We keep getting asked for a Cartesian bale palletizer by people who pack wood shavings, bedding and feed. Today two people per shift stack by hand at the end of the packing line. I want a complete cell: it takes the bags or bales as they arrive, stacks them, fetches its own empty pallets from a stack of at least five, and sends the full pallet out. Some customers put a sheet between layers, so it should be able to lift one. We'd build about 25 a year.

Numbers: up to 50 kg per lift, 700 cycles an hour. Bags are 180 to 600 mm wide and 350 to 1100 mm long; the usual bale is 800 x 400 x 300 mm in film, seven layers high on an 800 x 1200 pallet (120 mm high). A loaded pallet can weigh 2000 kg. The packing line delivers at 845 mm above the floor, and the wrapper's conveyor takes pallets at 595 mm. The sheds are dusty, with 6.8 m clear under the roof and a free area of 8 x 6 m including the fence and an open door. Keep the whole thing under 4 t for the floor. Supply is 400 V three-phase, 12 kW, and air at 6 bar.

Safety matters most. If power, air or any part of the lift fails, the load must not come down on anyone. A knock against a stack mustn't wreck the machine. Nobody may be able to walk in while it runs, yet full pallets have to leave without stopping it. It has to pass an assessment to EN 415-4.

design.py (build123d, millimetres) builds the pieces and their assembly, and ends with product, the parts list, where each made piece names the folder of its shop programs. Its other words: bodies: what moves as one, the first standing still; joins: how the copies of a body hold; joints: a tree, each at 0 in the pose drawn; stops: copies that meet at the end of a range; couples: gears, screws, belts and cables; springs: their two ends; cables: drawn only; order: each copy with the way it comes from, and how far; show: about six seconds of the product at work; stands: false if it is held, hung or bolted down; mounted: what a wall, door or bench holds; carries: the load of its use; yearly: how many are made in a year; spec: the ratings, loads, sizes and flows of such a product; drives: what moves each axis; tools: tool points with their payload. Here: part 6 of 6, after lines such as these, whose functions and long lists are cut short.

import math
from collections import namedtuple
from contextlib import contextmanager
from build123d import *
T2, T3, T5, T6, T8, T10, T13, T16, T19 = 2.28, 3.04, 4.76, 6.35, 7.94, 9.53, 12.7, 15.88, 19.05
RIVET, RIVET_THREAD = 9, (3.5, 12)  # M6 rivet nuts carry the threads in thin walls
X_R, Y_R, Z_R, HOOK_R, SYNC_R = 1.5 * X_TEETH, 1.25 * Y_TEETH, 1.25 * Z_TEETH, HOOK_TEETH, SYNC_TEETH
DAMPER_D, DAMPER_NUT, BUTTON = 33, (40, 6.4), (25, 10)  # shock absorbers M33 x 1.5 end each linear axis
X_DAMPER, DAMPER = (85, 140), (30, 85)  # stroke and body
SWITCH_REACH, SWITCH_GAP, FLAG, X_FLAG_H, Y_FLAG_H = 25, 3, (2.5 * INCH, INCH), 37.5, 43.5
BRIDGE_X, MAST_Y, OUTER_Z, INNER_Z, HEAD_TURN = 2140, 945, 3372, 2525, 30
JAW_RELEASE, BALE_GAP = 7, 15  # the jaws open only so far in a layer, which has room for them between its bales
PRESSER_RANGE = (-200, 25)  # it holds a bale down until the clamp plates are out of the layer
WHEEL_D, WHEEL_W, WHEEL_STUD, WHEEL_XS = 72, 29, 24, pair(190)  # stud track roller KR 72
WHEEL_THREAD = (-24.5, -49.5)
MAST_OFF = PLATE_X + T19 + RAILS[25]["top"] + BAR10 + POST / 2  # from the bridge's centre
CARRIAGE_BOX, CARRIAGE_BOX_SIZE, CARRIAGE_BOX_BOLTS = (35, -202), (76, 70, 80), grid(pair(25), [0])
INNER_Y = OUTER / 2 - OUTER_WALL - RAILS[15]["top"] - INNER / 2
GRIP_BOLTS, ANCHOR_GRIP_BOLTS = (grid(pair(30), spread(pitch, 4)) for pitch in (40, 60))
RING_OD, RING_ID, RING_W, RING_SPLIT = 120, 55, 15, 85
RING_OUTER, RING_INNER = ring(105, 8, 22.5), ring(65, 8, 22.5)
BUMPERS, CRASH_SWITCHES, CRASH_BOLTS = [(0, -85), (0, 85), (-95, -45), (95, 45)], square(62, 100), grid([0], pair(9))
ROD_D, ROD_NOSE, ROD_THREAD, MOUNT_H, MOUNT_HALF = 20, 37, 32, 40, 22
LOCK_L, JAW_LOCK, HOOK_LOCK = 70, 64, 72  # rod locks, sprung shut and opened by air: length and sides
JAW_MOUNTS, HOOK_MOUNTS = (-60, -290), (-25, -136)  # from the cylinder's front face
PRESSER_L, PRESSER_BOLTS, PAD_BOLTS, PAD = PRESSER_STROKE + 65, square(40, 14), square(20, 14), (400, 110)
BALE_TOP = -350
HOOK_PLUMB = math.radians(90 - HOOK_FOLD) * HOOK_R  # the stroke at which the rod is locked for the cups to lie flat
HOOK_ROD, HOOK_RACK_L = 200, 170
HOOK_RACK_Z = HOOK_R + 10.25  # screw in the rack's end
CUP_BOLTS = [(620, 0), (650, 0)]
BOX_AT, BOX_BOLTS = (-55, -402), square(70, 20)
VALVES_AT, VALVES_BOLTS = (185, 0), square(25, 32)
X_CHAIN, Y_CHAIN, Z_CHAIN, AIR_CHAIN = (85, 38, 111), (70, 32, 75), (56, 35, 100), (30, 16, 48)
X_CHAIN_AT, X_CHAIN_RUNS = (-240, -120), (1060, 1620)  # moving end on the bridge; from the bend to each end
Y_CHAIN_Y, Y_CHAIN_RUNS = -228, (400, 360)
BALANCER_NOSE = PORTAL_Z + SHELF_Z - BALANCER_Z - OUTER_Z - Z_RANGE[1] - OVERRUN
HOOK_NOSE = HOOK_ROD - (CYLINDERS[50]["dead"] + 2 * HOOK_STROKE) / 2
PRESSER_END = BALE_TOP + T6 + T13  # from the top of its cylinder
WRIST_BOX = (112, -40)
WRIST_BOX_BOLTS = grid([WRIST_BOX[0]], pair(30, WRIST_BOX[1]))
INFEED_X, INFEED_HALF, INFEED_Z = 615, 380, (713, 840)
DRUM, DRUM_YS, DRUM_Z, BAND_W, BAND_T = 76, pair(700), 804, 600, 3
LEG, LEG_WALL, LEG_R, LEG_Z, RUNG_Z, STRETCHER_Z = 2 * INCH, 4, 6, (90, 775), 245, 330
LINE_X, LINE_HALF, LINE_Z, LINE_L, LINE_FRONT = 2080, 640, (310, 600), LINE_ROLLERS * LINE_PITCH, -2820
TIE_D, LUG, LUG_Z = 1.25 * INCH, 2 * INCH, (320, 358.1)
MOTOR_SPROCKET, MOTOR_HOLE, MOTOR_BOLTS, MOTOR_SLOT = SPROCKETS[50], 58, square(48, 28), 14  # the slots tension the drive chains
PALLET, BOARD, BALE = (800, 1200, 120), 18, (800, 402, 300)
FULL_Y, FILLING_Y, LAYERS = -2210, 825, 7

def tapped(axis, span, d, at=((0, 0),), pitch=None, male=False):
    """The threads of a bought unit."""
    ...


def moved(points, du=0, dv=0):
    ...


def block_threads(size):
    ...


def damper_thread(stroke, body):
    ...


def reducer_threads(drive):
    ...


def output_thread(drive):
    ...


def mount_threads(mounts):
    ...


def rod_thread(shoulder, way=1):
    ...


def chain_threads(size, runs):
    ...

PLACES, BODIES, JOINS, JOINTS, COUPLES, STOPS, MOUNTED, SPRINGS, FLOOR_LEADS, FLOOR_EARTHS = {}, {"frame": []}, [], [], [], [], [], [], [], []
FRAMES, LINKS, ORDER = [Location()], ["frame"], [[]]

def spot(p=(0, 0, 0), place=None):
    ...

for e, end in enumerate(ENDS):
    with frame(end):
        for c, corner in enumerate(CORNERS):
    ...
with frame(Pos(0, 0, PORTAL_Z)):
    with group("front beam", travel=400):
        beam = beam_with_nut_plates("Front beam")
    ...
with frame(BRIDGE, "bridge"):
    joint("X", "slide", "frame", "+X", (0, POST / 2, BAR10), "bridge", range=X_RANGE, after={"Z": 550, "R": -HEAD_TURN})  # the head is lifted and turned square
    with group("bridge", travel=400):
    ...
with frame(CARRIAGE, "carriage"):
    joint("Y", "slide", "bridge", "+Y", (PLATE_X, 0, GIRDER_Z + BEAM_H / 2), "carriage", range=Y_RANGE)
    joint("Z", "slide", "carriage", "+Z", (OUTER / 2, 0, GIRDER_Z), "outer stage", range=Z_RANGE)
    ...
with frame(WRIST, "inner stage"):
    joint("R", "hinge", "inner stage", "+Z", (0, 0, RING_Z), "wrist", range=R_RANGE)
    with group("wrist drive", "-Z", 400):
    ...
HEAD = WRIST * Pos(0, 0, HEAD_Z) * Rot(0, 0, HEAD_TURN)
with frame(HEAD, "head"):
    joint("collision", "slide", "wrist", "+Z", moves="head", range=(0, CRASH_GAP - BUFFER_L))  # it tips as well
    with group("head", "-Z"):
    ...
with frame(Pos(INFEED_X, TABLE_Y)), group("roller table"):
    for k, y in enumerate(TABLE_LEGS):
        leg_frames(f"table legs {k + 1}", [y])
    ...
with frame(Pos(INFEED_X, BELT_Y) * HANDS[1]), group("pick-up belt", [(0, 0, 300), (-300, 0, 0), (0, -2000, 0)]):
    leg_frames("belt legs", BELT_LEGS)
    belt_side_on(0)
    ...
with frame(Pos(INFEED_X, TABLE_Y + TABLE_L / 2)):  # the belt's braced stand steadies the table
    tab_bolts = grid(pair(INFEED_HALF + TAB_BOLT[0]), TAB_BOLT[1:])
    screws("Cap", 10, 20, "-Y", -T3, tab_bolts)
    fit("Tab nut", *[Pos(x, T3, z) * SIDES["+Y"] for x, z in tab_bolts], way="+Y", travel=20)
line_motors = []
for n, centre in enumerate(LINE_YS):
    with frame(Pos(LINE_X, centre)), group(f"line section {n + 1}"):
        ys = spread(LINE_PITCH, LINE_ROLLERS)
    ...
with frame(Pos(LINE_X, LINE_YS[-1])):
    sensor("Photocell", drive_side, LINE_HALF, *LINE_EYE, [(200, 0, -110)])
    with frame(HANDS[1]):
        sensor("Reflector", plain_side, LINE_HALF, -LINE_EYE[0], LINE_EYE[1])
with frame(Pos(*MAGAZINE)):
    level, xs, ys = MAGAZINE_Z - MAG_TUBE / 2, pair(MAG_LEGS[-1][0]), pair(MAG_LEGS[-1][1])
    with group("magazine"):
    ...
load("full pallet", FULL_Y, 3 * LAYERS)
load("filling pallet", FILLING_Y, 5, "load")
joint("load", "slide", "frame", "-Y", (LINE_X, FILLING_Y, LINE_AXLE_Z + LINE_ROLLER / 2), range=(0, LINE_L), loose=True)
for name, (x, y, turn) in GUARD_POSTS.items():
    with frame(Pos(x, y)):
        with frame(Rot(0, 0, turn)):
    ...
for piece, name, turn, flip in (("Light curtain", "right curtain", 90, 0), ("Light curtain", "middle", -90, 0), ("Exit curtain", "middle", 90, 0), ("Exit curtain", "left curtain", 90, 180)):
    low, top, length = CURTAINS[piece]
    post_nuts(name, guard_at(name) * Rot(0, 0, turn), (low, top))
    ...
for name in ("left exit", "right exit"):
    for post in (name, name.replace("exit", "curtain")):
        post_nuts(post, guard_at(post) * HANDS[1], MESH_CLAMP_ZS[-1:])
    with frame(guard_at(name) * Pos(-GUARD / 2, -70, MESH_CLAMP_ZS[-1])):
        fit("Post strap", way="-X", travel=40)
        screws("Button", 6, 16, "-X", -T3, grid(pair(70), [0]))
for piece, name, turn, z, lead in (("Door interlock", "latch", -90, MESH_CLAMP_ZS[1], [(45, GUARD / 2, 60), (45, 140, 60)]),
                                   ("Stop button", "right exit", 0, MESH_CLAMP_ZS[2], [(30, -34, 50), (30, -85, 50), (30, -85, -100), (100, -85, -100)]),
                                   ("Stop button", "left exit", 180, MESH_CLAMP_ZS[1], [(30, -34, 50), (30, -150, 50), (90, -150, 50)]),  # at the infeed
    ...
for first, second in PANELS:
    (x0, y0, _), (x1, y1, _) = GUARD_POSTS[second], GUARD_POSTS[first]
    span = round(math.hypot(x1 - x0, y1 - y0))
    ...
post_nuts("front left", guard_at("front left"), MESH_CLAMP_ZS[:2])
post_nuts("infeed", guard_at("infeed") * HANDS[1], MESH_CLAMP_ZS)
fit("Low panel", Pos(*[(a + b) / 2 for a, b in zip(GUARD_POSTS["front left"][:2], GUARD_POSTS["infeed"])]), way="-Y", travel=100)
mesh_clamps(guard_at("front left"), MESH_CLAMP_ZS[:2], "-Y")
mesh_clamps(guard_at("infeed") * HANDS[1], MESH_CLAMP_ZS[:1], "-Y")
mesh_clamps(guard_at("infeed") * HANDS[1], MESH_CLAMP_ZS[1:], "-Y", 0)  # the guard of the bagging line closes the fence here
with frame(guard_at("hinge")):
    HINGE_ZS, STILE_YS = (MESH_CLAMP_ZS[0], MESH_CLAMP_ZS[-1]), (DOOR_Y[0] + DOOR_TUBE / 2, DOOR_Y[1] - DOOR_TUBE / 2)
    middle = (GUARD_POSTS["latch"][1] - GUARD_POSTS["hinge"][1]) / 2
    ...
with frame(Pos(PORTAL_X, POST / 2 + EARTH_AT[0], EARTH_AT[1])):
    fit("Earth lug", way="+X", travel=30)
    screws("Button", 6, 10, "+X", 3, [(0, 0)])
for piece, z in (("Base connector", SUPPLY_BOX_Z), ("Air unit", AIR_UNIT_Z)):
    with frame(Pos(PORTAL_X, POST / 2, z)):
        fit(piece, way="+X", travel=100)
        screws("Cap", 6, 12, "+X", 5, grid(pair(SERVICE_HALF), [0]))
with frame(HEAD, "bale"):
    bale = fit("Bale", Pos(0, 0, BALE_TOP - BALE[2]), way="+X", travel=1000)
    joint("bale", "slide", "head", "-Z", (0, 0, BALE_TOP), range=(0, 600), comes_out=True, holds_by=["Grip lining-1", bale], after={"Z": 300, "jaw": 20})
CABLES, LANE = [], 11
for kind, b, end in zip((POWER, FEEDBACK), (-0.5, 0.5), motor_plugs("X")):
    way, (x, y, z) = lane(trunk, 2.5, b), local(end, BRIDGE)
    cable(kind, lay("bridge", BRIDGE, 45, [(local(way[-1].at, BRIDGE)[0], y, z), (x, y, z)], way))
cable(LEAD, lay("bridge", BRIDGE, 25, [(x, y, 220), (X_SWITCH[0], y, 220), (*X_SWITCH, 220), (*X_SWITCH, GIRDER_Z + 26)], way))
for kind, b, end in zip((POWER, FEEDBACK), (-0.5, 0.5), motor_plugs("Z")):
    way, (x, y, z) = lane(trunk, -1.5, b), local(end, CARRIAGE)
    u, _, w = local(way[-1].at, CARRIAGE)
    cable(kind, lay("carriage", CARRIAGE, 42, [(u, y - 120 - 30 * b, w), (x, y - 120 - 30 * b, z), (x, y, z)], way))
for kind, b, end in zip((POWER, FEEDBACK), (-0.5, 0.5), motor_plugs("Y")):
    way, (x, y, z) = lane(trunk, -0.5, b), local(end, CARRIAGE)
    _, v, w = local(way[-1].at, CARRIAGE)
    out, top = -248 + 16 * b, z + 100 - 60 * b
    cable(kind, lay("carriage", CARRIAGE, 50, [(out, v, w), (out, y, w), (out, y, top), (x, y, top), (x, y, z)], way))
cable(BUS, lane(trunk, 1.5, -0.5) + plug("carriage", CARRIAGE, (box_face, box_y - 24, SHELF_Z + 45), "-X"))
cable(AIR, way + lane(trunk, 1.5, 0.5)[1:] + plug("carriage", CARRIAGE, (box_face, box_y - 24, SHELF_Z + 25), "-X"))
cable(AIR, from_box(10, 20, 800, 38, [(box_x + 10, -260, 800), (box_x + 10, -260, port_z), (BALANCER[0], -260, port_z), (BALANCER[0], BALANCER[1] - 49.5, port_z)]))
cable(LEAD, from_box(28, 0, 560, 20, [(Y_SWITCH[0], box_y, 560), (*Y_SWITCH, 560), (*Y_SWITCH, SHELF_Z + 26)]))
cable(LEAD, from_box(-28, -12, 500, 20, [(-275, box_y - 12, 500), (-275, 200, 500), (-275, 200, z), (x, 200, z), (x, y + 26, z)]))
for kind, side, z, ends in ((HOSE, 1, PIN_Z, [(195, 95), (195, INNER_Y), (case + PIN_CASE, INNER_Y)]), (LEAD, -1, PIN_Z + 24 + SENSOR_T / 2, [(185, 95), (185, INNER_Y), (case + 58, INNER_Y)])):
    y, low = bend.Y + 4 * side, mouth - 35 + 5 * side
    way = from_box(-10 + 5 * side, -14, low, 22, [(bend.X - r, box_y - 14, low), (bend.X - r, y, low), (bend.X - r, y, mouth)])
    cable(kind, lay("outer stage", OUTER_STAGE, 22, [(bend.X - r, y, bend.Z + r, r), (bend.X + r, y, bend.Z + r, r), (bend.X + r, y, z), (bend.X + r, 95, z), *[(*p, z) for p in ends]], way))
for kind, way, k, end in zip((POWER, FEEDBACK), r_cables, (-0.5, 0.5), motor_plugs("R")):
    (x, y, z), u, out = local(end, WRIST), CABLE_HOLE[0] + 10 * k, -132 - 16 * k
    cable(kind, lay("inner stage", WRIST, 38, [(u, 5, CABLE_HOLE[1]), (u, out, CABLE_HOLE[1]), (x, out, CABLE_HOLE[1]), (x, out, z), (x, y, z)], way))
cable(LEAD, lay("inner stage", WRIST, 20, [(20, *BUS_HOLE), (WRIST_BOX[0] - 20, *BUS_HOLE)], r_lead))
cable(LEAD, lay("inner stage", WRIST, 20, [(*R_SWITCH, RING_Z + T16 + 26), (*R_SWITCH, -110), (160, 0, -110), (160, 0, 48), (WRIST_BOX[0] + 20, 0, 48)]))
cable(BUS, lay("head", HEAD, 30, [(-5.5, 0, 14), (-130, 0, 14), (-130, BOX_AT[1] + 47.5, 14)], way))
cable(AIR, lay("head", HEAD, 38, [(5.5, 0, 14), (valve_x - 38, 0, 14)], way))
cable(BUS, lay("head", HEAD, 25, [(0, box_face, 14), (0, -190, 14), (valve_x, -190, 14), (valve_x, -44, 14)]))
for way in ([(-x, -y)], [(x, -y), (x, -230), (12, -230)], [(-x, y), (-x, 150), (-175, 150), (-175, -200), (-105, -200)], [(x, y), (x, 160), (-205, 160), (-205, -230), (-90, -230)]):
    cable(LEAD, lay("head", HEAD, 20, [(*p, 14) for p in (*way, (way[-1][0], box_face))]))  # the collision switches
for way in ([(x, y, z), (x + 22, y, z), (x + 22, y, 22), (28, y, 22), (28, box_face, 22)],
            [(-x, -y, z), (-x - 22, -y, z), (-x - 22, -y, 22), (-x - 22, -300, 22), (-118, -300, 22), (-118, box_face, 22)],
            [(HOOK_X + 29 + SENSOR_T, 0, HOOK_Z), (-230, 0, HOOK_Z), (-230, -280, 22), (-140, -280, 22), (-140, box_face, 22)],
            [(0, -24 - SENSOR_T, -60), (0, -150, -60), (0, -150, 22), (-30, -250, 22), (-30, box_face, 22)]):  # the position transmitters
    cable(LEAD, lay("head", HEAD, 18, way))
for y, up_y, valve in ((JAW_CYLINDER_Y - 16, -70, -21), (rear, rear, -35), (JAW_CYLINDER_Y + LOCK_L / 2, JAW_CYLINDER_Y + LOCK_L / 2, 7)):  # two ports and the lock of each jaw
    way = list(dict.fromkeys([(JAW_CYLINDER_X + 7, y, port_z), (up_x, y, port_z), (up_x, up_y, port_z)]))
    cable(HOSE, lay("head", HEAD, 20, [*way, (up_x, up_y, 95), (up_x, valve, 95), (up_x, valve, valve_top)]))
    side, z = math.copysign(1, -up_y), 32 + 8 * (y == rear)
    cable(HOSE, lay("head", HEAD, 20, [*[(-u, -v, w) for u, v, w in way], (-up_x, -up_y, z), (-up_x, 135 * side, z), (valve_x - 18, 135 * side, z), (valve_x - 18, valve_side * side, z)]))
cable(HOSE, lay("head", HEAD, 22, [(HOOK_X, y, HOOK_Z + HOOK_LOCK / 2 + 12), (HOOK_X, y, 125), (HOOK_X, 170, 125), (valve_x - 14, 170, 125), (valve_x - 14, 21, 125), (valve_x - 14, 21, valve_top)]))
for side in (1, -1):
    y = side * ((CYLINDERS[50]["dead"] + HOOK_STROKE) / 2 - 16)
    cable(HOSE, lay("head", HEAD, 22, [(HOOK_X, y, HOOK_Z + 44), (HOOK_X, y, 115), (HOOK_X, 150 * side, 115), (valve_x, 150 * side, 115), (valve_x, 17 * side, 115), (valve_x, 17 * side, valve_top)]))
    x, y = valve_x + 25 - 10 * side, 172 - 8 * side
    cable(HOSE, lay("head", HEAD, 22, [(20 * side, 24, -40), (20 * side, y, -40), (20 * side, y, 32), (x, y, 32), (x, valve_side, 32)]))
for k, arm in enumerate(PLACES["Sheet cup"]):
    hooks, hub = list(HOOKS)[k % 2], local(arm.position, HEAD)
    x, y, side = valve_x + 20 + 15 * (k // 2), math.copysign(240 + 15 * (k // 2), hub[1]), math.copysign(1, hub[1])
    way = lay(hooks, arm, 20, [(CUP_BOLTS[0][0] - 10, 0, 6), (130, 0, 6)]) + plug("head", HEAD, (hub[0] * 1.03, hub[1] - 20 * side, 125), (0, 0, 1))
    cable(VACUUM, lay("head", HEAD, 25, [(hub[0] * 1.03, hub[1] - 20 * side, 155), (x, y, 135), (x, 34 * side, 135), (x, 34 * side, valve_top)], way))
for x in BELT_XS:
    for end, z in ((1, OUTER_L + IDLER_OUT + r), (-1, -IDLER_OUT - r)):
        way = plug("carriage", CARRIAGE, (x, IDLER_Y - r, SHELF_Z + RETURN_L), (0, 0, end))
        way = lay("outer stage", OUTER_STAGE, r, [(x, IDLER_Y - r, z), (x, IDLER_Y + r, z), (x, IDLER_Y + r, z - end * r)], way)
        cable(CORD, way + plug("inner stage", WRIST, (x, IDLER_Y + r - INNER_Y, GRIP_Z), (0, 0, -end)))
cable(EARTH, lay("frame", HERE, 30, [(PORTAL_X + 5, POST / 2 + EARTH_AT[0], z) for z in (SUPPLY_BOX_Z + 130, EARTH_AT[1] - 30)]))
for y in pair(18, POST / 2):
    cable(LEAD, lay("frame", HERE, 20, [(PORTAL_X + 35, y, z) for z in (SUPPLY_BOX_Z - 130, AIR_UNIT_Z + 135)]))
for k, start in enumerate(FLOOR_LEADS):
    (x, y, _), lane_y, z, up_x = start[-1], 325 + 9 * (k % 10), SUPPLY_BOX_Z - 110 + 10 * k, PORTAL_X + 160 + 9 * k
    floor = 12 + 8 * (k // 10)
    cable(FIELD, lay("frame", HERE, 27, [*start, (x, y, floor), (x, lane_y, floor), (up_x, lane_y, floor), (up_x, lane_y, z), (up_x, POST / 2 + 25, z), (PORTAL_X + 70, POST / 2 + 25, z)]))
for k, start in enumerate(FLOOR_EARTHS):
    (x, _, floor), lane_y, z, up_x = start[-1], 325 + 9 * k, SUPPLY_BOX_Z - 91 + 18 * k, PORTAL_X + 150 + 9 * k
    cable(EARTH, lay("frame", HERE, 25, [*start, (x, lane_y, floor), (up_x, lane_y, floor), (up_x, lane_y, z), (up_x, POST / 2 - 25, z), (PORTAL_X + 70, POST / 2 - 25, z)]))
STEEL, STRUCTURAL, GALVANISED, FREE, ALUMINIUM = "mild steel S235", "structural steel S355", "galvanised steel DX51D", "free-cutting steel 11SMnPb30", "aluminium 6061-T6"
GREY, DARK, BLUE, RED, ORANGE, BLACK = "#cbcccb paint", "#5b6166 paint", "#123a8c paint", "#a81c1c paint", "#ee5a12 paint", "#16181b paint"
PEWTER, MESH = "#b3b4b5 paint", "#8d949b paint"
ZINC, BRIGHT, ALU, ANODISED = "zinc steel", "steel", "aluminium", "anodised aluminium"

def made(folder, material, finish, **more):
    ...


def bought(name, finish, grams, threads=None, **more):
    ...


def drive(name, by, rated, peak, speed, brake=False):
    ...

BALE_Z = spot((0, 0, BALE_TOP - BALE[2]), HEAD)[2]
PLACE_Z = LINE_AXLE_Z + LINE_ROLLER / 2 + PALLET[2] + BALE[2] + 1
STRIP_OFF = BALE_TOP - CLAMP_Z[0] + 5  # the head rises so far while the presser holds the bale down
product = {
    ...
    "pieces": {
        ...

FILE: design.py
        "Switch flag": made("switch_flag", STEEL, GREY),
        "Bridge flag": made("bridge_flag", STEEL, BLUE),
        "Tray bracket": made("tray_bracket", STEEL, GREY),
        "Cable tray": made("cable_tray", GALVANISED, ZINC),
        "Post anchor": bought("expansion anchor M16 with nut and washer", ZINC, 125),
        "X rail": bought("profile rail size 25, butted to 4980", BRIGHT, 15900),
        "X block": bought("recirculating ball guide block size 25, with wipers", BRIGHT, 520, block_threads(25)),
        "X rack": bought("rack module 3, 29 x 29, butted to 4980", ZINC, 28500),
        "Buffer": bought("polyurethane buffer 40 x 45 with M10 stud", "black rubber", 76, tapped("Z", (0, -12), 10, male=True), material="rubber"),
        "Reference switch": bought("inductive switch M12 x 1, range 8 mm, 24 V PNP", "nickel", 30, tapped("Z", (0, -SWITCH_REACH), 12, pitch=1, male=True)),
        "Limit switch": bought("two-channel inductive safety switch M12 x 1, range 4 mm, 24 V", "nickel", 30, tapped("Z", (0, -SWITCH_REACH), 12, pitch=1, male=True)),
        "X rail shim": bought("laminated shim strip 23 x 0.5, punched at 60, peeled to level", "stainless steel", 440),
        "X damper": bought("hydraulic safety shock absorber M33 x 1.5, stroke 85, 1050 J", "blackened steel", 800, damper_thread(*X_DAMPER)),
        "Damper": bought("hydraulic safety shock absorber M33 x 1.5, stroke 30, 370 J", "blackened steel", 470, damper_thread(*DAMPER)),
        "Damper nut": bought("locking ring M33 x 1.5", "blackened steel", 20, tapped("Z", (0, DAMPER_NUT[1]), DAMPER_D)),
        "Damper lug": made("damper_lug", STEEL, BLUE),
        "Truck plate": made("truck_plate", STEEL, BLUE),
        "Truck arm": made("truck_arm", STEEL, BLUE),
        "Bridge girder": made("bridge_girder", STEEL, BLUE),
        "Front cheek": made("front_cheek", STEEL, BLUE),
        "Rear cheek": made("rear_cheek", STEEL, BLUE),
        "Strut foot": made("strut_foot", STEEL, BLUE),
        "Bridge strut": made("bridge_strut", STEEL, BLUE),
        "Y rail pad": made("y_rail_pad", STEEL, BLUE),
        "Y rack pad": made("y_rack_pad", STEEL, BLUE),
        "Bridge stop": made("bridge_stop", STEEL, BLUE),
        "Y chain tray": made("y_chain_tray", GALVANISED, ZINC),
        "Girder grommet": bought("push-in cable bushing 50", "black plastic", 3, material="PA6"),
        "Truck grommet": bought("push-on edge trim for an opening 130 x 76", "black rubber", 20, material="rubber"),
        "Cheek grommet": bought("push-on edge trim for a slot 80 x 40", "black rubber", 8, material="rubber"),
        "Rivet nut": bought("blind rivet nut M6, flush head, as set", ZINC, 3.5, tapped("Z", [-z for z in RIVET_THREAD], 6)),
        "Roller spacer": made("roller_spacer", STEEL, ZINC),
        "Track roller stud": bought("stud track roller KR 72, sealed", BRIGHT, 420, tapped("Z", WHEEL_THREAD, WHEEL_STUD, pitch=1.5, male=True)),
        "Track roller": bought("stud track roller KR 72, sealed", BRIGHT, 640),
        "Roller nut": bought("thin nut M24 x 1.5, DIN 936", ZINC, 55, tapped("Z", (0, 12), WHEEL_STUD, pitch=1.5)),
        "Y rail": bought("profile rail size 25, 1670 long", BRIGHT, 5200),
        "Y block": bought("recirculating ball guide block size 25, with wipers", BRIGHT, 520, block_threads(25)),
        "Y rack": bought("rack module 2.5, 24 x 24 x 1320", ZINC, 5200),
        "X pinion": bought("spur pinion module 3, 42 teeth, hardened, with keyless clamp bush 25, 380 Nm", ZINC, 2700),
        "Y pinion": bought("spur pinion module 2.5, 40 teeth, hardened, with keyless clamp bush 20, 210 Nm", ZINC, 1400),
        "Z pinion": bought("spur pinion module 2.5, 28 teeth, hardened, with keyless clamp bush 25, 380 Nm", ZINC, 620),
        "Shaft end washer": bought("shaft end washer 6.6 x 32 x 3", ZINC, 18),
        "X chain": bought("cable chain 85 x 38, radius 110, steel end brackets", "black plastic", 3900, chain_threads(X_CHAIN, X_CHAIN_RUNS), material="PA6-GF30"),
        "Y chain": bought("cable chain 70 x 32, radius 75, steel end brackets", "black plastic", 1000, chain_threads(Y_CHAIN, Y_CHAIN_RUNS), material="PA6-GF30"),
        "X motor": bought("brushless servo motor 2 kW 400 V, 6000 rpm, 3.2 Nm, with holding brake and multiturn encoder", BLACK, 5400),
        "X rotor": bought("brushless servo motor 2 kW 400 V, 6000 rpm, 3.2 Nm, with holding brake and multiturn encoder", BRIGHT, 1400),
        "X reducer": bought("planetary reducer 20:1, size 115, input clamp collar", ALU, 3600, reducer_threads("X")),
        "X reducer input": bought("planetary reducer 20:1, size 115, input clamp collar", BRIGHT, 300),
        "X reducer output": bought("planetary reducer 20:1, size 115, input clamp collar", BRIGHT, 1100, output_thread("X")),
        "Y motor": bought("brushless servo motor 1 kW 400 V, 6000 rpm, 1.6 Nm, with holding brake and multiturn encoder", BLACK, 2900),
        "Y rotor": bought("brushless servo motor 1 kW 400 V, 6000 rpm, 1.6 Nm, with holding brake and multiturn encoder", BRIGHT, 700),
        "Y reducer": bought("right-angle planetary reducer 20:1, size 90, input clamp collar", ALU, 3300, reducer_threads("Y")),
        "Y reducer input": bought("right-angle planetary reducer 20:1, size 90, input clamp collar", BRIGHT, 200),
        "Y reducer output": bought("right-angle planetary reducer 20:1, size 90, input clamp collar", BRIGHT, 900, output_thread("Y")),
        "Z motor": bought("brushless servo motor 3 kW 400 V, 3000 rpm, 9.5 Nm, with 18 Nm spring brake and multiturn encoder", BLACK, 7300),
        "Z rotor": bought("brushless servo motor 3 kW 400 V, 3000 rpm, 9.5 Nm, with 18 Nm spring brake and multiturn encoder", BRIGHT, 1900),
        "Z reducer": bought("hypoid gearbox 15:1, size 115, input clamp collar", ALU, 4800, reducer_threads("Z")),
        "Z reducer input": bought("hypoid gearbox 15:1, size 115, input clamp collar", BRIGHT, 400),
        "Z reducer output": bought("hypoid gearbox 15:1, size 115, input clamp collar", BRIGHT, 1600, output_thread("Z")),
        "R motor": bought("brushless servo motor 750 W 400 V, 3000 rpm, 2.4 Nm, with holding brake and multiturn encoder", BLACK, 2500),
        "R rotor": bought("brushless servo motor 750 W 400 V, 3000 rpm, 2.4 Nm, with holding brake and multiturn encoder", BRIGHT, 600),
        "R reducer": bought("planetary reducer 20:1, size 90, input clamp collar", ALU, 1700, reducer_threads("R")),
        "R reducer input": bought("planetary reducer 20:1, size 90, input clamp collar", BRIGHT, 150),
        "R reducer output": bought("planetary reducer 20:1, size 90, input clamp collar", BRIGHT, 550, output_thread("R")),
        "Carriage plate": made("carriage_plate", ALUMINIUM, ANODISED),
        "Carriage shelf": made("carriage_shelf", ALUMINIUM, ANODISED),
        "Z drive bracket": made("z_drive_bracket", ALUMINIUM, ANODISED),
        "Z drive rib": made("z_drive_rib", ALUMINIUM, ANODISED),
        "Switch holder": made("switch_holder", ALUMINIUM, ANODISED),
        "Dowel": {"bought": "ISO2338 6x30"},
        "Belt anchor": made("belt_anchor", ALUMINIUM, ANODISED),
        "Belt cap": bought("toothed clamp plate AT10, 76 x 160, with belt guides, countersunk", ALU, 220),
        "Belt seat": made("belt_seat", STEEL, RED),
        "Belt plate": bought("toothed clamp plate AT10, 76 x 230, tapped", ZINC, 1070, tapped("Z", (0, T8), 6, ANCHOR_GRIP_BOLTS)),
        "Chain bracket": made("chain_bracket", GALVANISED, ZINC),
        "Balancer barrel": bought("air cylinder ISO 15552, bore 63, stroke 1175, with centre flange, long rod and silencer", ALU, 6300),
        "Balancer rod": bought("air cylinder ISO 15552, bore 63, stroke 1175, with centre flange, long rod and silencer", "chrome", 4350, rod_thread(BALANCER_NOSE)),
        "Outer tube": made("outer_tube", STEEL, RED),
        "Mast collar": made("mast_collar", STEEL, RED),
        "Collar gusset": made("collar_gusset", STEEL, RED),
        "Z rail pad": made("z_rail_pad", STEEL, RED),
        "Z rack rib": made("z_rack_rib", STEEL, RED),
        "Idler cheek": made("idler_cheek", STEEL, RED),
        "Mast stop": made("mast_stop", STEEL, RED),
        "Mast flag": made("mast_flag", STEEL, RED),
        "Mast hatch": made("mast_hatch", STEEL, RED),
        "Block doubler": made("block_doubler", STEEL, RED),
        "Block shim": bought("laminated shim 34 x 40 x 0.5 for a guide block size 15", "stainless steel", 5),
        "Jack lug": made("jack_lug", STEEL, RED),
        "End stop": made("end_stop", STEEL, ZINC),
        "End lug": made("end_lug", STEEL, RED),
        "Catch strip": made("catch_strip", STRUCTURAL, RED),
        "Arrest pad": made("arrest_pad", STEEL, RED),
        "Saddle tab": made("saddle_tab", STEEL, RED),
        "Chain saddle": made("chain_saddle", "acetal (POM)", "black plastic"),
        "Saddle limiter": bought("split compression limiter M6 x 19.05", ZINC, 4.5),
        "Belt idler": made("belt_idler", ALUMINIUM, ANODISED),
        "Idler sleeve": made("idler_sleeve", FREE, ZINC),
        "Idler spacer": made("idler_spacer", FREE, ZINC),
        "Idler bearing inner": bought("sealed ball bearing 6301-2RS, 12 x 37 x 12", BRIGHT, 15),
        "Idler bearing outer": bought("sealed ball bearing 6301-2RS, 12 x 37 x 12", BRIGHT, 45),
        "Telescope belt": bought("steel-cord toothed belt AT10 x 20, cut to 4220", "black rubber", 520, material="TPU"),
        "Z rail": bought("profile rail size 20, 1560 long", BRIGHT, 3450),
        "Z block": bought("recirculating ball guide block size 20, with wipers", BRIGHT, 300, block_threads(20)),
        "Z rack": bought("rack module 2.5, 24 x 24 x 1220, hardened", ZINC, 4800),
        "Telescope rail": bought("profile rail size 15, 1640 long", BRIGHT, 2050),
        "Telescope block": bought("recirculating ball guide block size 15, with wipers", BRIGHT, 150, block_threads(15)),
        "Arrest cylinder": bought("locking pin cylinder, bore 40, stroke 15, hardened square-ended pin 20, sprung out and drawn back by air, with quick exhaust and switch 24 V", ALU, 450),
        "Arrest pin": bought("locking pin cylinder, bore 40, stroke 15, hardened square-ended pin 20, sprung out and drawn back by air, with quick exhaust and switch 24 V", BRIGHT, 210),
        "Z chain": bought("cable chain 56 x 35, radius 100, steel end brackets", "black plastic", 1500, material="PA6-GF30"),
        "Air chain": bought("cable chain 30 x 16, radius 48, steel end brackets", "black plastic", 280, material="PA6-GF30"),
        "Inner tube": made("inner_tube", STEEL, RED),
        "Motor cable grommet": bought("push-in cable bushing 25", "black plastic", 1.5, material="PA6"),
        "Bus grommet": bought("push-in cable bushing 14.5", "black plastic", 0.8, material="PA6"),
        "Mast foot": made("mast_foot", STEEL, RED),
        "Wrist plate": made("wrist_plate", ALUMINIUM, ANODISED),
        "Wrist pillar": made("wrist_pillar", ALUMINIUM, ANODISED),
        "Bearing plate": made("bearing_plate", ALUMINIUM, ANODISED),
        "Roller ring outer": bought("crossed-roller bearing RU 85, 55 x 120 x 15, sealed", BRIGHT, 620),
        "Roller ring inner": bought("crossed-roller bearing RU 85, 55 x 120 x 15, sealed", BRIGHT, 380, tapped("Z", (-RING_W, 0), 5, RING_INNER)),
        "Wrist hub": made("wrist_hub", "aluminium 7075-T6", ANODISED),
        "R motor pulley": bought("timing pulley HTD 8M, 20 teeth, keyed bore 20", "blackened steel", 460),
        "R hub pulley": bought("timing pulley HTD 8M, 40 teeth, with keyless clamp bush 45, 400 Nm", "blackened steel", 1700),
        "R belt": bought("high-torque toothed belt HTD 560-8M-30, aramid cord", "black rubber", 95, material="rubber"),
        "Carriage box": bought("fail-safe fieldbus valve box 24 V: balancer regulator, 3/2 valve and four two-channel inputs, IP65", ALU, 700, tapped("Z", (0, 14), 5, CARRIAGE_BOX_BOLTS)),
        "Wrist box": bought("plug box 110 x 90 x 40, IP65", "light grey plastic", 350, tapped("Z", (0, 14), 5, moved(WRIST_BOX_BOLTS, -WRIST_BOX[0], -WRIST_BOX[1])), material="PC"),
        "Tool plate": made("tool_plate", ALUMINIUM, ANODISED),
        "Centring ring": made("centring_ring", FREE, "blackened steel"),
        "Tool dowel": {"bought": "ISO2338 10x24"},
        "Seat cone": made("seat_cone", FREE, "blackened steel"),
        "Collision stud": bought("shoulder screw ISO 7379, 16 x 70, M12", "blackened steel", 155, tapped("Z", (0, -18), 12, male=True)),
        "Collision spring": made("collision_spring", "spring steel", "steel"),
        "Head plate": made("head_plate", ALUMINIUM, ANODISED),
        "Collision switch": bought("inductive switch 18 x 32 x 37, range 12 mm on all metals, 24 V, antivalent outputs", "yellow plastic", 40, tapped("Z", (0, 14), 5, CRASH_BOLTS), material="PBT-GF30"),
        "Jaw beam": made("jaw_beam", ALUMINIUM, ANODISED),
        "Jaw rail": bought("profile rail size 15, 760 long", BRIGHT, 950),
        "Jaw block": bought("recirculating ball guide block size 15, with wipers", BRIGHT, 150, block_threads(15)),
        "Jaw carrier": made("jaw_carrier", ALUMINIUM, ANODISED),
        "Jaw lug": made("jaw_lug", ALUMINIUM, ANODISED),
        "Jaw upright": made("jaw_upright", ALUMINIUM, ANODISED),
        "Clamp plate": made("clamp_plate", ALUMINIUM, ANODISED),
        "Grip lining": bought("self-adhesive high-grip rubber sheet 3 mm, friction 0.9 on film", "grey rubber", 370, material="rubber"),
        "Clamp bar": made("clamp_bar", ALUMINIUM, ANODISED),
        "Jaw barrel": bought("air cylinder ISO 15552, bore 50, stroke 220, with feet, spring-applied rod lock 2000 N with hand release, and position transmitter 24 V", ALU, 2350, mount_threads(JAW_MOUNTS)),
        "Jaw rod": bought("air cylinder ISO 15552, bore 50, stroke 220, with feet, spring-applied rod lock 2000 N with hand release, and position transmitter 24 V", "chrome", 1070, rod_thread(LOCK_L + ROD_NOSE)),
        "Jaw rack": bought("rack module 2, 20 x 20 x 390, drilled", ZINC, 1050),
        "Rack shim": made("rack_shim", ALUMINIUM, ANODISED),
        "Jaw idler": bought("spur gear module 2, 20 teeth, with bronze bush 16", ZINC, 160),
        "Idler post": made("idler_post", FREE, ZINC),
        "Rack keeper": made("rack_keeper", "phosphor bronze", "bronze"),
        "Presser cylinder": bought("guided air cylinder, bore 32, stroke 225, with position transmitter 24 V", ALU, 2250, tapped("Z", (0, -14), 6, PRESSER_BOLTS)),
        "Presser rods": bought("guided air cylinder, bore 32, stroke 225, with position transmitter 24 V", "chrome", 1550, tapped("Z", (PRESSER_END, PRESSER_END + 12), 6, PAD_BOLTS)),
        "Presser plate": made("presser_plate", ALUMINIUM, ANODISED),
        "Hook housing": made("hook_housing", ALUMINIUM, ANODISED),
        "Hook bush": made("hook_bush", "phosphor bronze", "bronze"),
        "Hook shaft": made("hook_shaft", "stainless steel 304", "stainless steel"),
        "Shaft plug": bought("ribbed round tube plug 19", "black plastic", 1.5, material="HDPE"),
        "Hook hub": made("hook_hub", ALUMINIUM, ANODISED),
        "Spring pin": bought("slotted spring pin ISO 8752, 6 x 36", "blackened steel", 5),
        "Hook arm": made("hook_arm", ALUMINIUM, ANODISED),
        "Sheet cup": bought("sprung suction cup 30 with holder", "yellow rubber", 110, tapped("Z", (0, 12), 5, CUP_BOLTS)),
        "Hook gear": bought("spur gear module 2, 30 teeth, with keyless clamp bush 3/4 inch, 170 Nm", ZINC, 390),
        "Shaft collar": bought("clamp collar 3/4 inch", "blackened steel", 80),
        "Hook rack": bought("rack module 2, 20 x 20 x 170, tapped in the end", ZINC, 460, tapped("X", (-HOOK_RACK_L / 2, 18 - HOOK_RACK_L / 2), 8, [(HOOK_RACK_Z - HOOK_R - 18, 10)])),
        "Rack link": made("rack_link", ALUMINIUM, ANODISED),
        "Rack guide": made("rack_guide", "HDPE", "#1c9a58 plastic"),
        "Guide limiter": bought("split compression limiter M5 x 38.1", ZINC, 6),
        "Hook barrel": bought("through-rod air cylinder ISO 15552, bore 50, stroke 55, with feet, long rods, spring-applied rod lock 4000 N with hand release, and position transmitter 24 V", ALU, 2200, mount_threads(HOOK_MOUNTS)),
        "Hook rod": bought("through-rod air cylinder ISO 15552, bore 50, stroke 55, with feet, long rods, spring-applied rod lock 4000 N with hand release, and position transmitter 24 V", "chrome", 1150, rod_thread(HOOK_NOSE) + rod_thread(HOOK_NOSE - 2 * HOOK_ROD, -1)),
        "Head box": bought("junction box 190 x 95 x 135 with fail-safe fieldbus inputs and a positioner for two air axes, IP65", "white plastic", 900, tapped("Z", (0, 14), 5, BOX_BOLTS), material="PC"),
        "Valve island": bought("valve island 24 V, two proportional 5/3 valves, one 5/2, two 3/2 for the rod locks, and a vacuum ejector with switch", "black plastic", 950, tapped("Z", (0, 14), 5, VALVES_BOLTS), material="PA6-GF30"),
        "Rod nut": {"bought": "ISO4035 M16x1.5"},
        "Tab nut": {"bought": "ISO7040 M10"},
        "Lock nut": {"bought": "ISO7040 M12"},
        "Washer M6": {"bought": "ISO7089 M6"},
        "Washer M8": {"bought": "ISO7089 M8"},
        "Table side": made("table_side", STEEL, GREY),
        "Chain trough": made("chain_trough", STEEL, GREY),
        "Trough end": made("trough_end", STEEL, GREY),
        "Chain cover": made("chain_cover", STEEL, GREY),
        "Belt side": made("belt_side", STEEL, GREY),
        "Joining tab": made("joining_tab", STEEL, GREY),
        "Infeed leg": made("infeed_leg", STEEL, GREY),
        "Leg plug": made("leg_plug", STEEL, GREY),
        "Infeed rung": made("infeed_rung", STEEL, GREY),
        "Infeed stretcher": made("infeed_stretcher", STEEL, GREY),
        "Infeed foot": bought("levelling foot 100 with M16 stud and lock nut, anchored", "stainless steel", 850, tapped("Z", (LEG_Z[0] - T16, 140), 16, male=True)),
        "Table roller": bought("conveyor roller 50 x 754 with ball bearings, twin sprocket and sprung axle", "#c4c6c6 paint", 1650),
        "Table roller axle": bought("conveyor roller 50 x 754 with ball bearings, twin sprocket and sprung axle", ZINC, 470),
        "Belt drum": bought("crowned conveyor drum 76 x 754 with ball bearings, twin sprocket and sprung axle", ZINC, 4200),
        "Belt drum axle": bought("crowned conveyor drum 76 x 754 with ball bearings, twin sprocket and sprung axle", ZINC, 1050),
        "Infeed belt": bought("endless elastic conveyor belt 600 x 3000, fitted with 1.3 % stretch", "#55585a rubber", 6500, material="rubber"),
        "Slider bed": made("slider_bed", GALVANISED, ZINC),
        "Table chain": bought("roller chain 08B-1, endless, 23 links", "blackened steel", 200),
        "Table drive chain": bought("roller chain 08B-1, endless, 28 links", "blackened steel", 245),
        "Drum drive chain": bought("roller chain 08B-1, endless, 31 links", "blackened steel", 270),
        "Gearmotor": bought("worm-geared motor 400 V 0.37 kW, 140 rpm, with sprocket", "#1636a0 paint", 10000, tapped("X", (0, 8), 6, MOTOR_BOLTS)),
        "Gearmotor shaft": bought("worm-geared motor 400 V 0.37 kW, 140 rpm, with sprocket", BRIGHT, 1050),
        "Guide rail": made("guide_rail", "stainless steel 304", "stainless steel"),
        "Guide rod": made("guide_rod", "stainless steel 304", "stainless steel"),
        "Guide clamp": bought("side guide rod clamp with star knob", "black plastic", 180, material="PA6-GF30"),
        "Slide strip": made("slide_strip", "HDPE", "#1c9a58 plastic"),
        "Strip limiter": bought("split compression limiter M6 x 25.4", ZINC, 6),
        "Photocell": bought("reflex photocell 24 V on its bracket", "black plastic", 110, material="ABS"),
        "Reflector": bought("reflector 50 x 70 on its bracket", "white plastic", 60, material="acrylic"),
        "Pallet eye": bought("diffuse photocell 24 V with background suppression, on its bracket", "black plastic", 150, material="ABS"),
        "Line side": made("line_side", STEEL, PEWTER),
        "Line drive side": made("line_drive_side", STEEL, PEWTER),
        "Line guard": made("line_guard", GALVANISED, ZINC),
        "Line gearmotor": bought("worm-geared motor 400 V 0.37 kW, 70 rpm, with sprocket", "#1636a0 paint", 10000, tapped("X", (0, 8), 6, MOTOR_BOLTS)),
        "Line gearmotor shaft": bought("worm-geared motor 400 V 0.37 kW, 70 rpm, with sprocket", BRIGHT, 1050),
        "Exit infill": made("exit_infill", STEEL, PEWTER),
        "Motor infill": made("motor_infill", STEEL, PEWTER),
        "Line rib": made("line_rib", STEEL, PEWTER),
        "Foot lug": made("foot_lug", STEEL, PEWTER),
        "End tab": made("end_tab", STEEL, PEWTER),
        "Line tie": made("line_tie", STEEL, ZINC),
        "Line end plate": made("line_end_plate", STEEL, PEWTER),
        "Line foot": bought("levelling foot 150 with M20 stud and lock nut, anchored", "steel", 2300, tapped("Z", (LUG_Z[0], 385), 20, male=True)),
        "Line roller": bought("pallet conveyor roller 76 x 1270 with ball bearings, twin sprocket and sprung axle", ZINC, 7200),
        "Line roller axle": bought("pallet conveyor roller 76 x 1270 with ball bearings, twin sprocket and sprung axle", ZINC, 1780),
        "Line chain": bought("roller chain 08B-1, endless, 42 links", "blackened steel", 370),
        "Line drive chain": bought("roller chain 08B-1, endless, 58 links", "blackened steel", 510),
        "Pallet": bought("wooden pallet 800 x 1200", "pine", 14000, material="pine", prop=True),
        "Bale": bought("bale of wood shavings in film, 800 x 400 x 300", "white plastic", 22000, material="foam", prop=True),
        "Magazine foot": made("magazine_foot", STEEL, GREY),
        "Magazine leg": made("magazine_leg", STEEL, GREY),
        "Magazine rail": made("magazine_rail", STEEL, GREY),
        "Magazine rung": made("magazine_rung", STEEL, GREY),
        "Magazine back rail": made("magazine_back_rail", STEEL, GREY),
        "Magazine knee": made("magazine_knee", STEEL, GREY),
        "Magazine upright": made("magazine_upright", STEEL, GREY),
        "Stack guide": made("stack_guide", STEEL, GREY),
        "Stack corner": made("stack_corner", STEEL, GREY),
        "Guard post": made("guard_post", STEEL, ORANGE),
        "Guard foot": made("magazine_foot", STEEL, ORANGE),
        "Guard anchor": bought("expansion anchor M12 with nut and washer", ZINC, 45),
        "Guard cap": bought("ribbed tube plug 76 x 76", "black plastic", 30, material="HDPE"),
        "Magazine cap": bought("ribbed tube plug 102 x 102", "grey plastic", 48, material="HDPE"),
        "Leg cap": bought("ribbed tube plug 51 x 51", "black plastic", 13, material="HDPE"),
        "Door cap": bought("ribbed tube plug 25 x 25", "black plastic", 4, material="HDPE"),
        "Signal lamp": bought("signal tower 70, 24 V LED, red, with sounder, on a ribbed tube plug", "black plastic", 500, material="PC"),
        "Mesh clamp": made("mesh_clamp", GALVANISED, ZINC),
        "Panel 800": bought("welded mesh guard panel 800 x 1800", MESH, 6800),
        "Panel 1010": bought("welded mesh guard panel 1010 x 1800", MESH, 8700),
        "Panel 1200": bought("welded mesh guard panel 1200 x 1800", MESH, 10400),
        "Panel 1245": bought("welded mesh guard panel 1245 x 1800", MESH, 10800),
        "Panel 1450": bought("welded mesh guard panel 1450 x 1800", MESH, 12500),
        "Panel 1750": bought("welded mesh guard panel 1750 x 1800", MESH, 15100),
        "Low panel": bought("welded mesh guard panel 1700 x 900, notched", MESH, 5800),
        "Door mesh": bought("welded mesh 835 x 1880", MESH, 7500, material=STEEL),
        "Door stile": made("door_stile", STEEL, GREY),
        "Door rail": made("door_rail", STEEL, GREY),
        "Hinge leaf": bought("guard door hinge with stop at 90 degrees", "black plastic", 170),
        "Hinge knuckle": bought("guard door hinge with stop at 90 degrees", "black plastic", 90),
        "Door handle": bought("bow handle 220", "#3d6478 plastic", 300, material="PA6-GF30"),
        "Door interlock": bought("magnetic guard lock 24 V, 500 N, senses its plate on two channels, with escape release inside and reset outside", "#8c1c1c plastic", 600, material="PA6-GF30"),
        "Lock plate": made("lock_plate", STEEL, GREY),
        "Stop button": bought("emergency stop station, two normally closed contacts", "yellow plastic", 220, material="PC"),
        "Light curtain": bought("safety light curtain 24 V, type 4, field 640 high, sender or receiver on swivel feet", "#e8b818 paint", 1000),
        "Exit curtain": bought("safety light curtain 24 V, type 4, field 1760 high, sender or receiver on swivel feet, with fixed blanking and partial muting", "#e8b818 paint", 2600),
        "Post strap": made("post_strap", GALVANISED, ZINC),
        "Door sill": made("door_sill", ALUMINIUM, ANODISED),
        "Base connector": bought("base connector: keyed sockets for the motor, feedback, bus and earth cables from the control cabinet", "grey paint", 1800),
        "Earth lug": bought("earth lug M6 for 10 mm2 with captive toothed lock washer", "copper", 12, material="copper"),
        "Air unit": bought("air service unit G1/2: lockable valve, filter, regulator 6 bar, two-channel safety dump valve 24 V with soft start, pressure switch", ALU, 2300),
        "Button screw M3x10": {"bought": "ISO7380 M3x10"},
        "Button screw M4x6": {"bought": "ISO7380 M4x6"},
        "Button screw M5x8": {"bought": "ISO7380 M5x8"},
        "Button screw M5x16": {"bought": "ISO7380 M5x16"},
        "Button screw M6x10": {"bought": "ISO7380 M6x10"},
        "Button screw M6x12": {"bought": "ISO7380 M6x12"},
        "Button screw M6x16": {"bought": "ISO7380 M6x16"},
        "Button screw M6x20": {"bought": "ISO7380 M6x20"},
        "Button screw M6x35": {"bought": "ISO7380 M6x35"},
        "Button screw M8x20": {"bought": "ISO7380 M8x20"},
        "Button screw M8x30": {"bought": "ISO7380 M8x30"},
        "Button screw M8x35": {"bought": "ISO7380 M8x35"},
        "Button screw M10x16": {"bought": "ISO7380 M10x16"},
        "Button screw M10x30": {"bought": "ISO7380 M10x30"},
        "Button screw M10x40": {"bought": "ISO7380 M10x40"},
        "Cap screw M4x12": {"bought": "ISO4762 M4x12"},
        "Cap screw M4x14": {"bought": "ISO4762 M4x14"},
        "Cap screw M4x16": {"bought": "ISO4762 M4x16"},
        "Cap screw M4x18": {"bought": "ISO4762 M4x18"},
        "Cap screw M5x16": {"bought": "ISO4762 M5x16"},
        "Cap screw M5x20": {"bought": "ISO4762 M5x20"},
        "Cap screw M5x22": {"bought": "ISO4762 M5x22"},
        "Cap screw M5x25": {"bought": "ISO4762 M5x25"},
        "Cap screw M5x30": {"bought": "ISO4762 M5x30"},
        "Cap screw M5x50": {"bought": "ISO4762 M5x50"},
        "Cap screw M6x12": {"bought": "ISO4762 M6x12"},
        "Cap screw M6x16": {"bought": "ISO4762 M6x16"},
        "Cap screw M6x20": {"bought": "ISO4762 M6x20"},
        "Cap screw M6x22": {"bought": "ISO4762 M6x22"},
        "Cap screw M6x25": {"bought": "ISO4762 M6x25"},
        "Cap screw M6x30": {"bought": "ISO4762 M6x30"},
        "Cap screw M6x35": {"bought": "ISO4762 M6x35"},
        "Cap screw M6x40": {"bought": "ISO4762 M6x40"},
        "Cap screw M8x12": {"bought": "ISO4762 M8x12"},
        "Cap screw M8x25": {"bought": "ISO4762 M8x25"},
        "Cap screw M8x30": {"bought": "ISO4762 M8x30"},
        "Cap screw M8x35": {"bought": "ISO4762 M8x35"},
        "Cap screw M10x20": {"bought": "ISO4762 M10x20"},
        "Cap screw M10x25": {"bought": "ISO4762 M10x25"},
        "Cap screw M10x30": {"bought": "ISO4762 M10x30"},
        "Cap screw M10x55": {"bought": "ISO4762 M10x55"},
        "Cap screw M12x30": {"bought": "ISO4762 M12x30"},
        "Cap screw M12x90": {"bought": "ISO4762 M12x90"},
        "Countersunk screw M6x16": {"bought": "ISO10642 M6x16"},
        "Countersunk screw M6x25": {"bought": "ISO10642 M6x25"},
        "Countersunk screw M6x35": {"bought": "ISO10642 M6x35"},
    },

    "bodies": BODIES,
    "joins": JOINS,
    "joints": JOINTS,
    "stops": STOPS,
    "couples": COUPLES,
    "springs": SPRINGS,
    "drives": [  # motor torque x ratio x 0.92 to 0.95, over the pinion's radius; cylinders at 6 bar
        drive("X", ["X motor-1", "X rotor-1"], 960, 2880, 1980, True),
        drive("Y", ["Y motor-1", "Y rotor-1"], 590, 1770, 1570, True),
        drive("Z", ["Z motor-1", "Z rotor-1"], 3745, 7500, 730, True),  # weight and payload ask 3740 N, and the balancer carries 1680 N of these
        drive("R", ["R motor-1", "R rotor-1"], 88, 130, 180, True),
        drive("jaw", jaw_cylinders[0], 1970, 1970, 300),  # one cylinder on each jaw, 985 N each
        drive("hooks", hook_cylinder, 980, 980, 50),
        drive("presser", presser, 360, 480, 300),
        drive("arrest pin", arrest, 400, 400, 300),
        drive("table", table_motor, 20, 36, 840),
        drive("belt", belt_motor, 20, 36, 840),
        *[drive(f"line {n + 1}", motor, 37, 56, 420) for n, motor in enumerate(line_motors)]],
    "tools": [{"on": "Head plate-1", "at": spot((0, 0, BALE_TOP - 150), HEAD), "payload_kg": 50}],
    "carries": [{"on": [f"Line roller-{k}" for k in range(1, 8)], "newtons": 19600}],  # a pallet of 2000 kg
    # Supply: 400 V three-phase, 25 A, and 24 V, 10 A, to the base connector from a cabinet of its own, which is left out: isolator, breakers, drives, PLC. Air at 6 bar from the air unit.
    # 10 mm2 earth wires bond the portal and each of the five conveyor frames to the base connector; each motor's earth is a core of its power cable.
    # X, Y, Z and R motors: one servo drive each (peak 14, 7, 16 and 4 A); orange 4 x 1.5 + 2 x 0.75 mm2 to the winding and the 24 V brake, green to the encoder.
    # Grey fail-safe bus cable with 24 V, 4 A, of torsion grade in the mast: carriage box (Y and Z limit switches, R switch by its plug in the wrist box, arrest pin's switch and valve, balancer regulator),
    # head box (four collision switches; position transmitters of jaws, hooks and presser; valve island with its vacuum switch).
    # Jaws and hooks are positioned by their transmitters and proportional valves, then held by their rod locks; a jaw or hook that stalls short of its end has its load.
    # The X limit switch, the dump valve and the lamp have leads of their own; five inverters of 1.2 A feed the gearmotors.
    # Three stop buttons, the door interlock and both curtains go on two channels to the safety controller. It brakes the axes, takes the torque off all motors, drops their brakes
    # and opens the dump valve: without air the rod locks keep the load and the arrest pin goes in. Z starts only once that pin reports itself out.
    # The limit and collision switches reach it over the fail-safe bus, and so does a sudden loss of load on the Z motor, which is how a broken belt shows.
    "cables": CABLES,
    "order": ORDER[0],
    "stands": False,
    "mounted": MOUNTED,  # anchored to the floor
    "show": [
        {"move": {"X": INFEED_X - BRIDGE_X + MAST_OFF, "Y": 550, "R": 90 - HEAD_TURN, "table": 1800, "belt": -1800}, "seconds": 1.2},
        {"move": {"Z": (DRUM_Z + DRUM / 2 + BAND_T + 1 - BALE_Z) / 2}, "seconds": 0.8},
        {"move": {"Z": 50}, "seconds": 0.8},
        {"move": {"X": LINE_X - BRIDGE_X + MAST_OFF, "Y": FILLING_Y + (BALE[0] + BALE_GAP) / 2 - MAST_Y - INNER_Y, "R": -HEAD_TURN}, "seconds": 1.2},
        {"move": {"Z": (PLACE_Z - BALE_Z) / 2}, "seconds": 0.7},
        {"move": {"jaw": JAW_RELEASE}, "seconds": 0.2},
        {"move": {"Z": (PLACE_Z + STRIP_OFF - BALE_Z) / 2, "bale": STRIP_OFF, "presser": -STRIP_OFF}, "seconds": 0.7},
        {"move": {"Z": (PLACE_Z + 600 - BALE_Z) / 2, "bale": 600, "presser": PRESSER_RANGE[1]}, "seconds": 0.8},
        {"move": {"jaw": 100, "hooks": HOOK_PLUMB}, "seconds": 0.9}],
    "spec": {"grams": 3200000, "volts": 400, "watts": 12000},
}
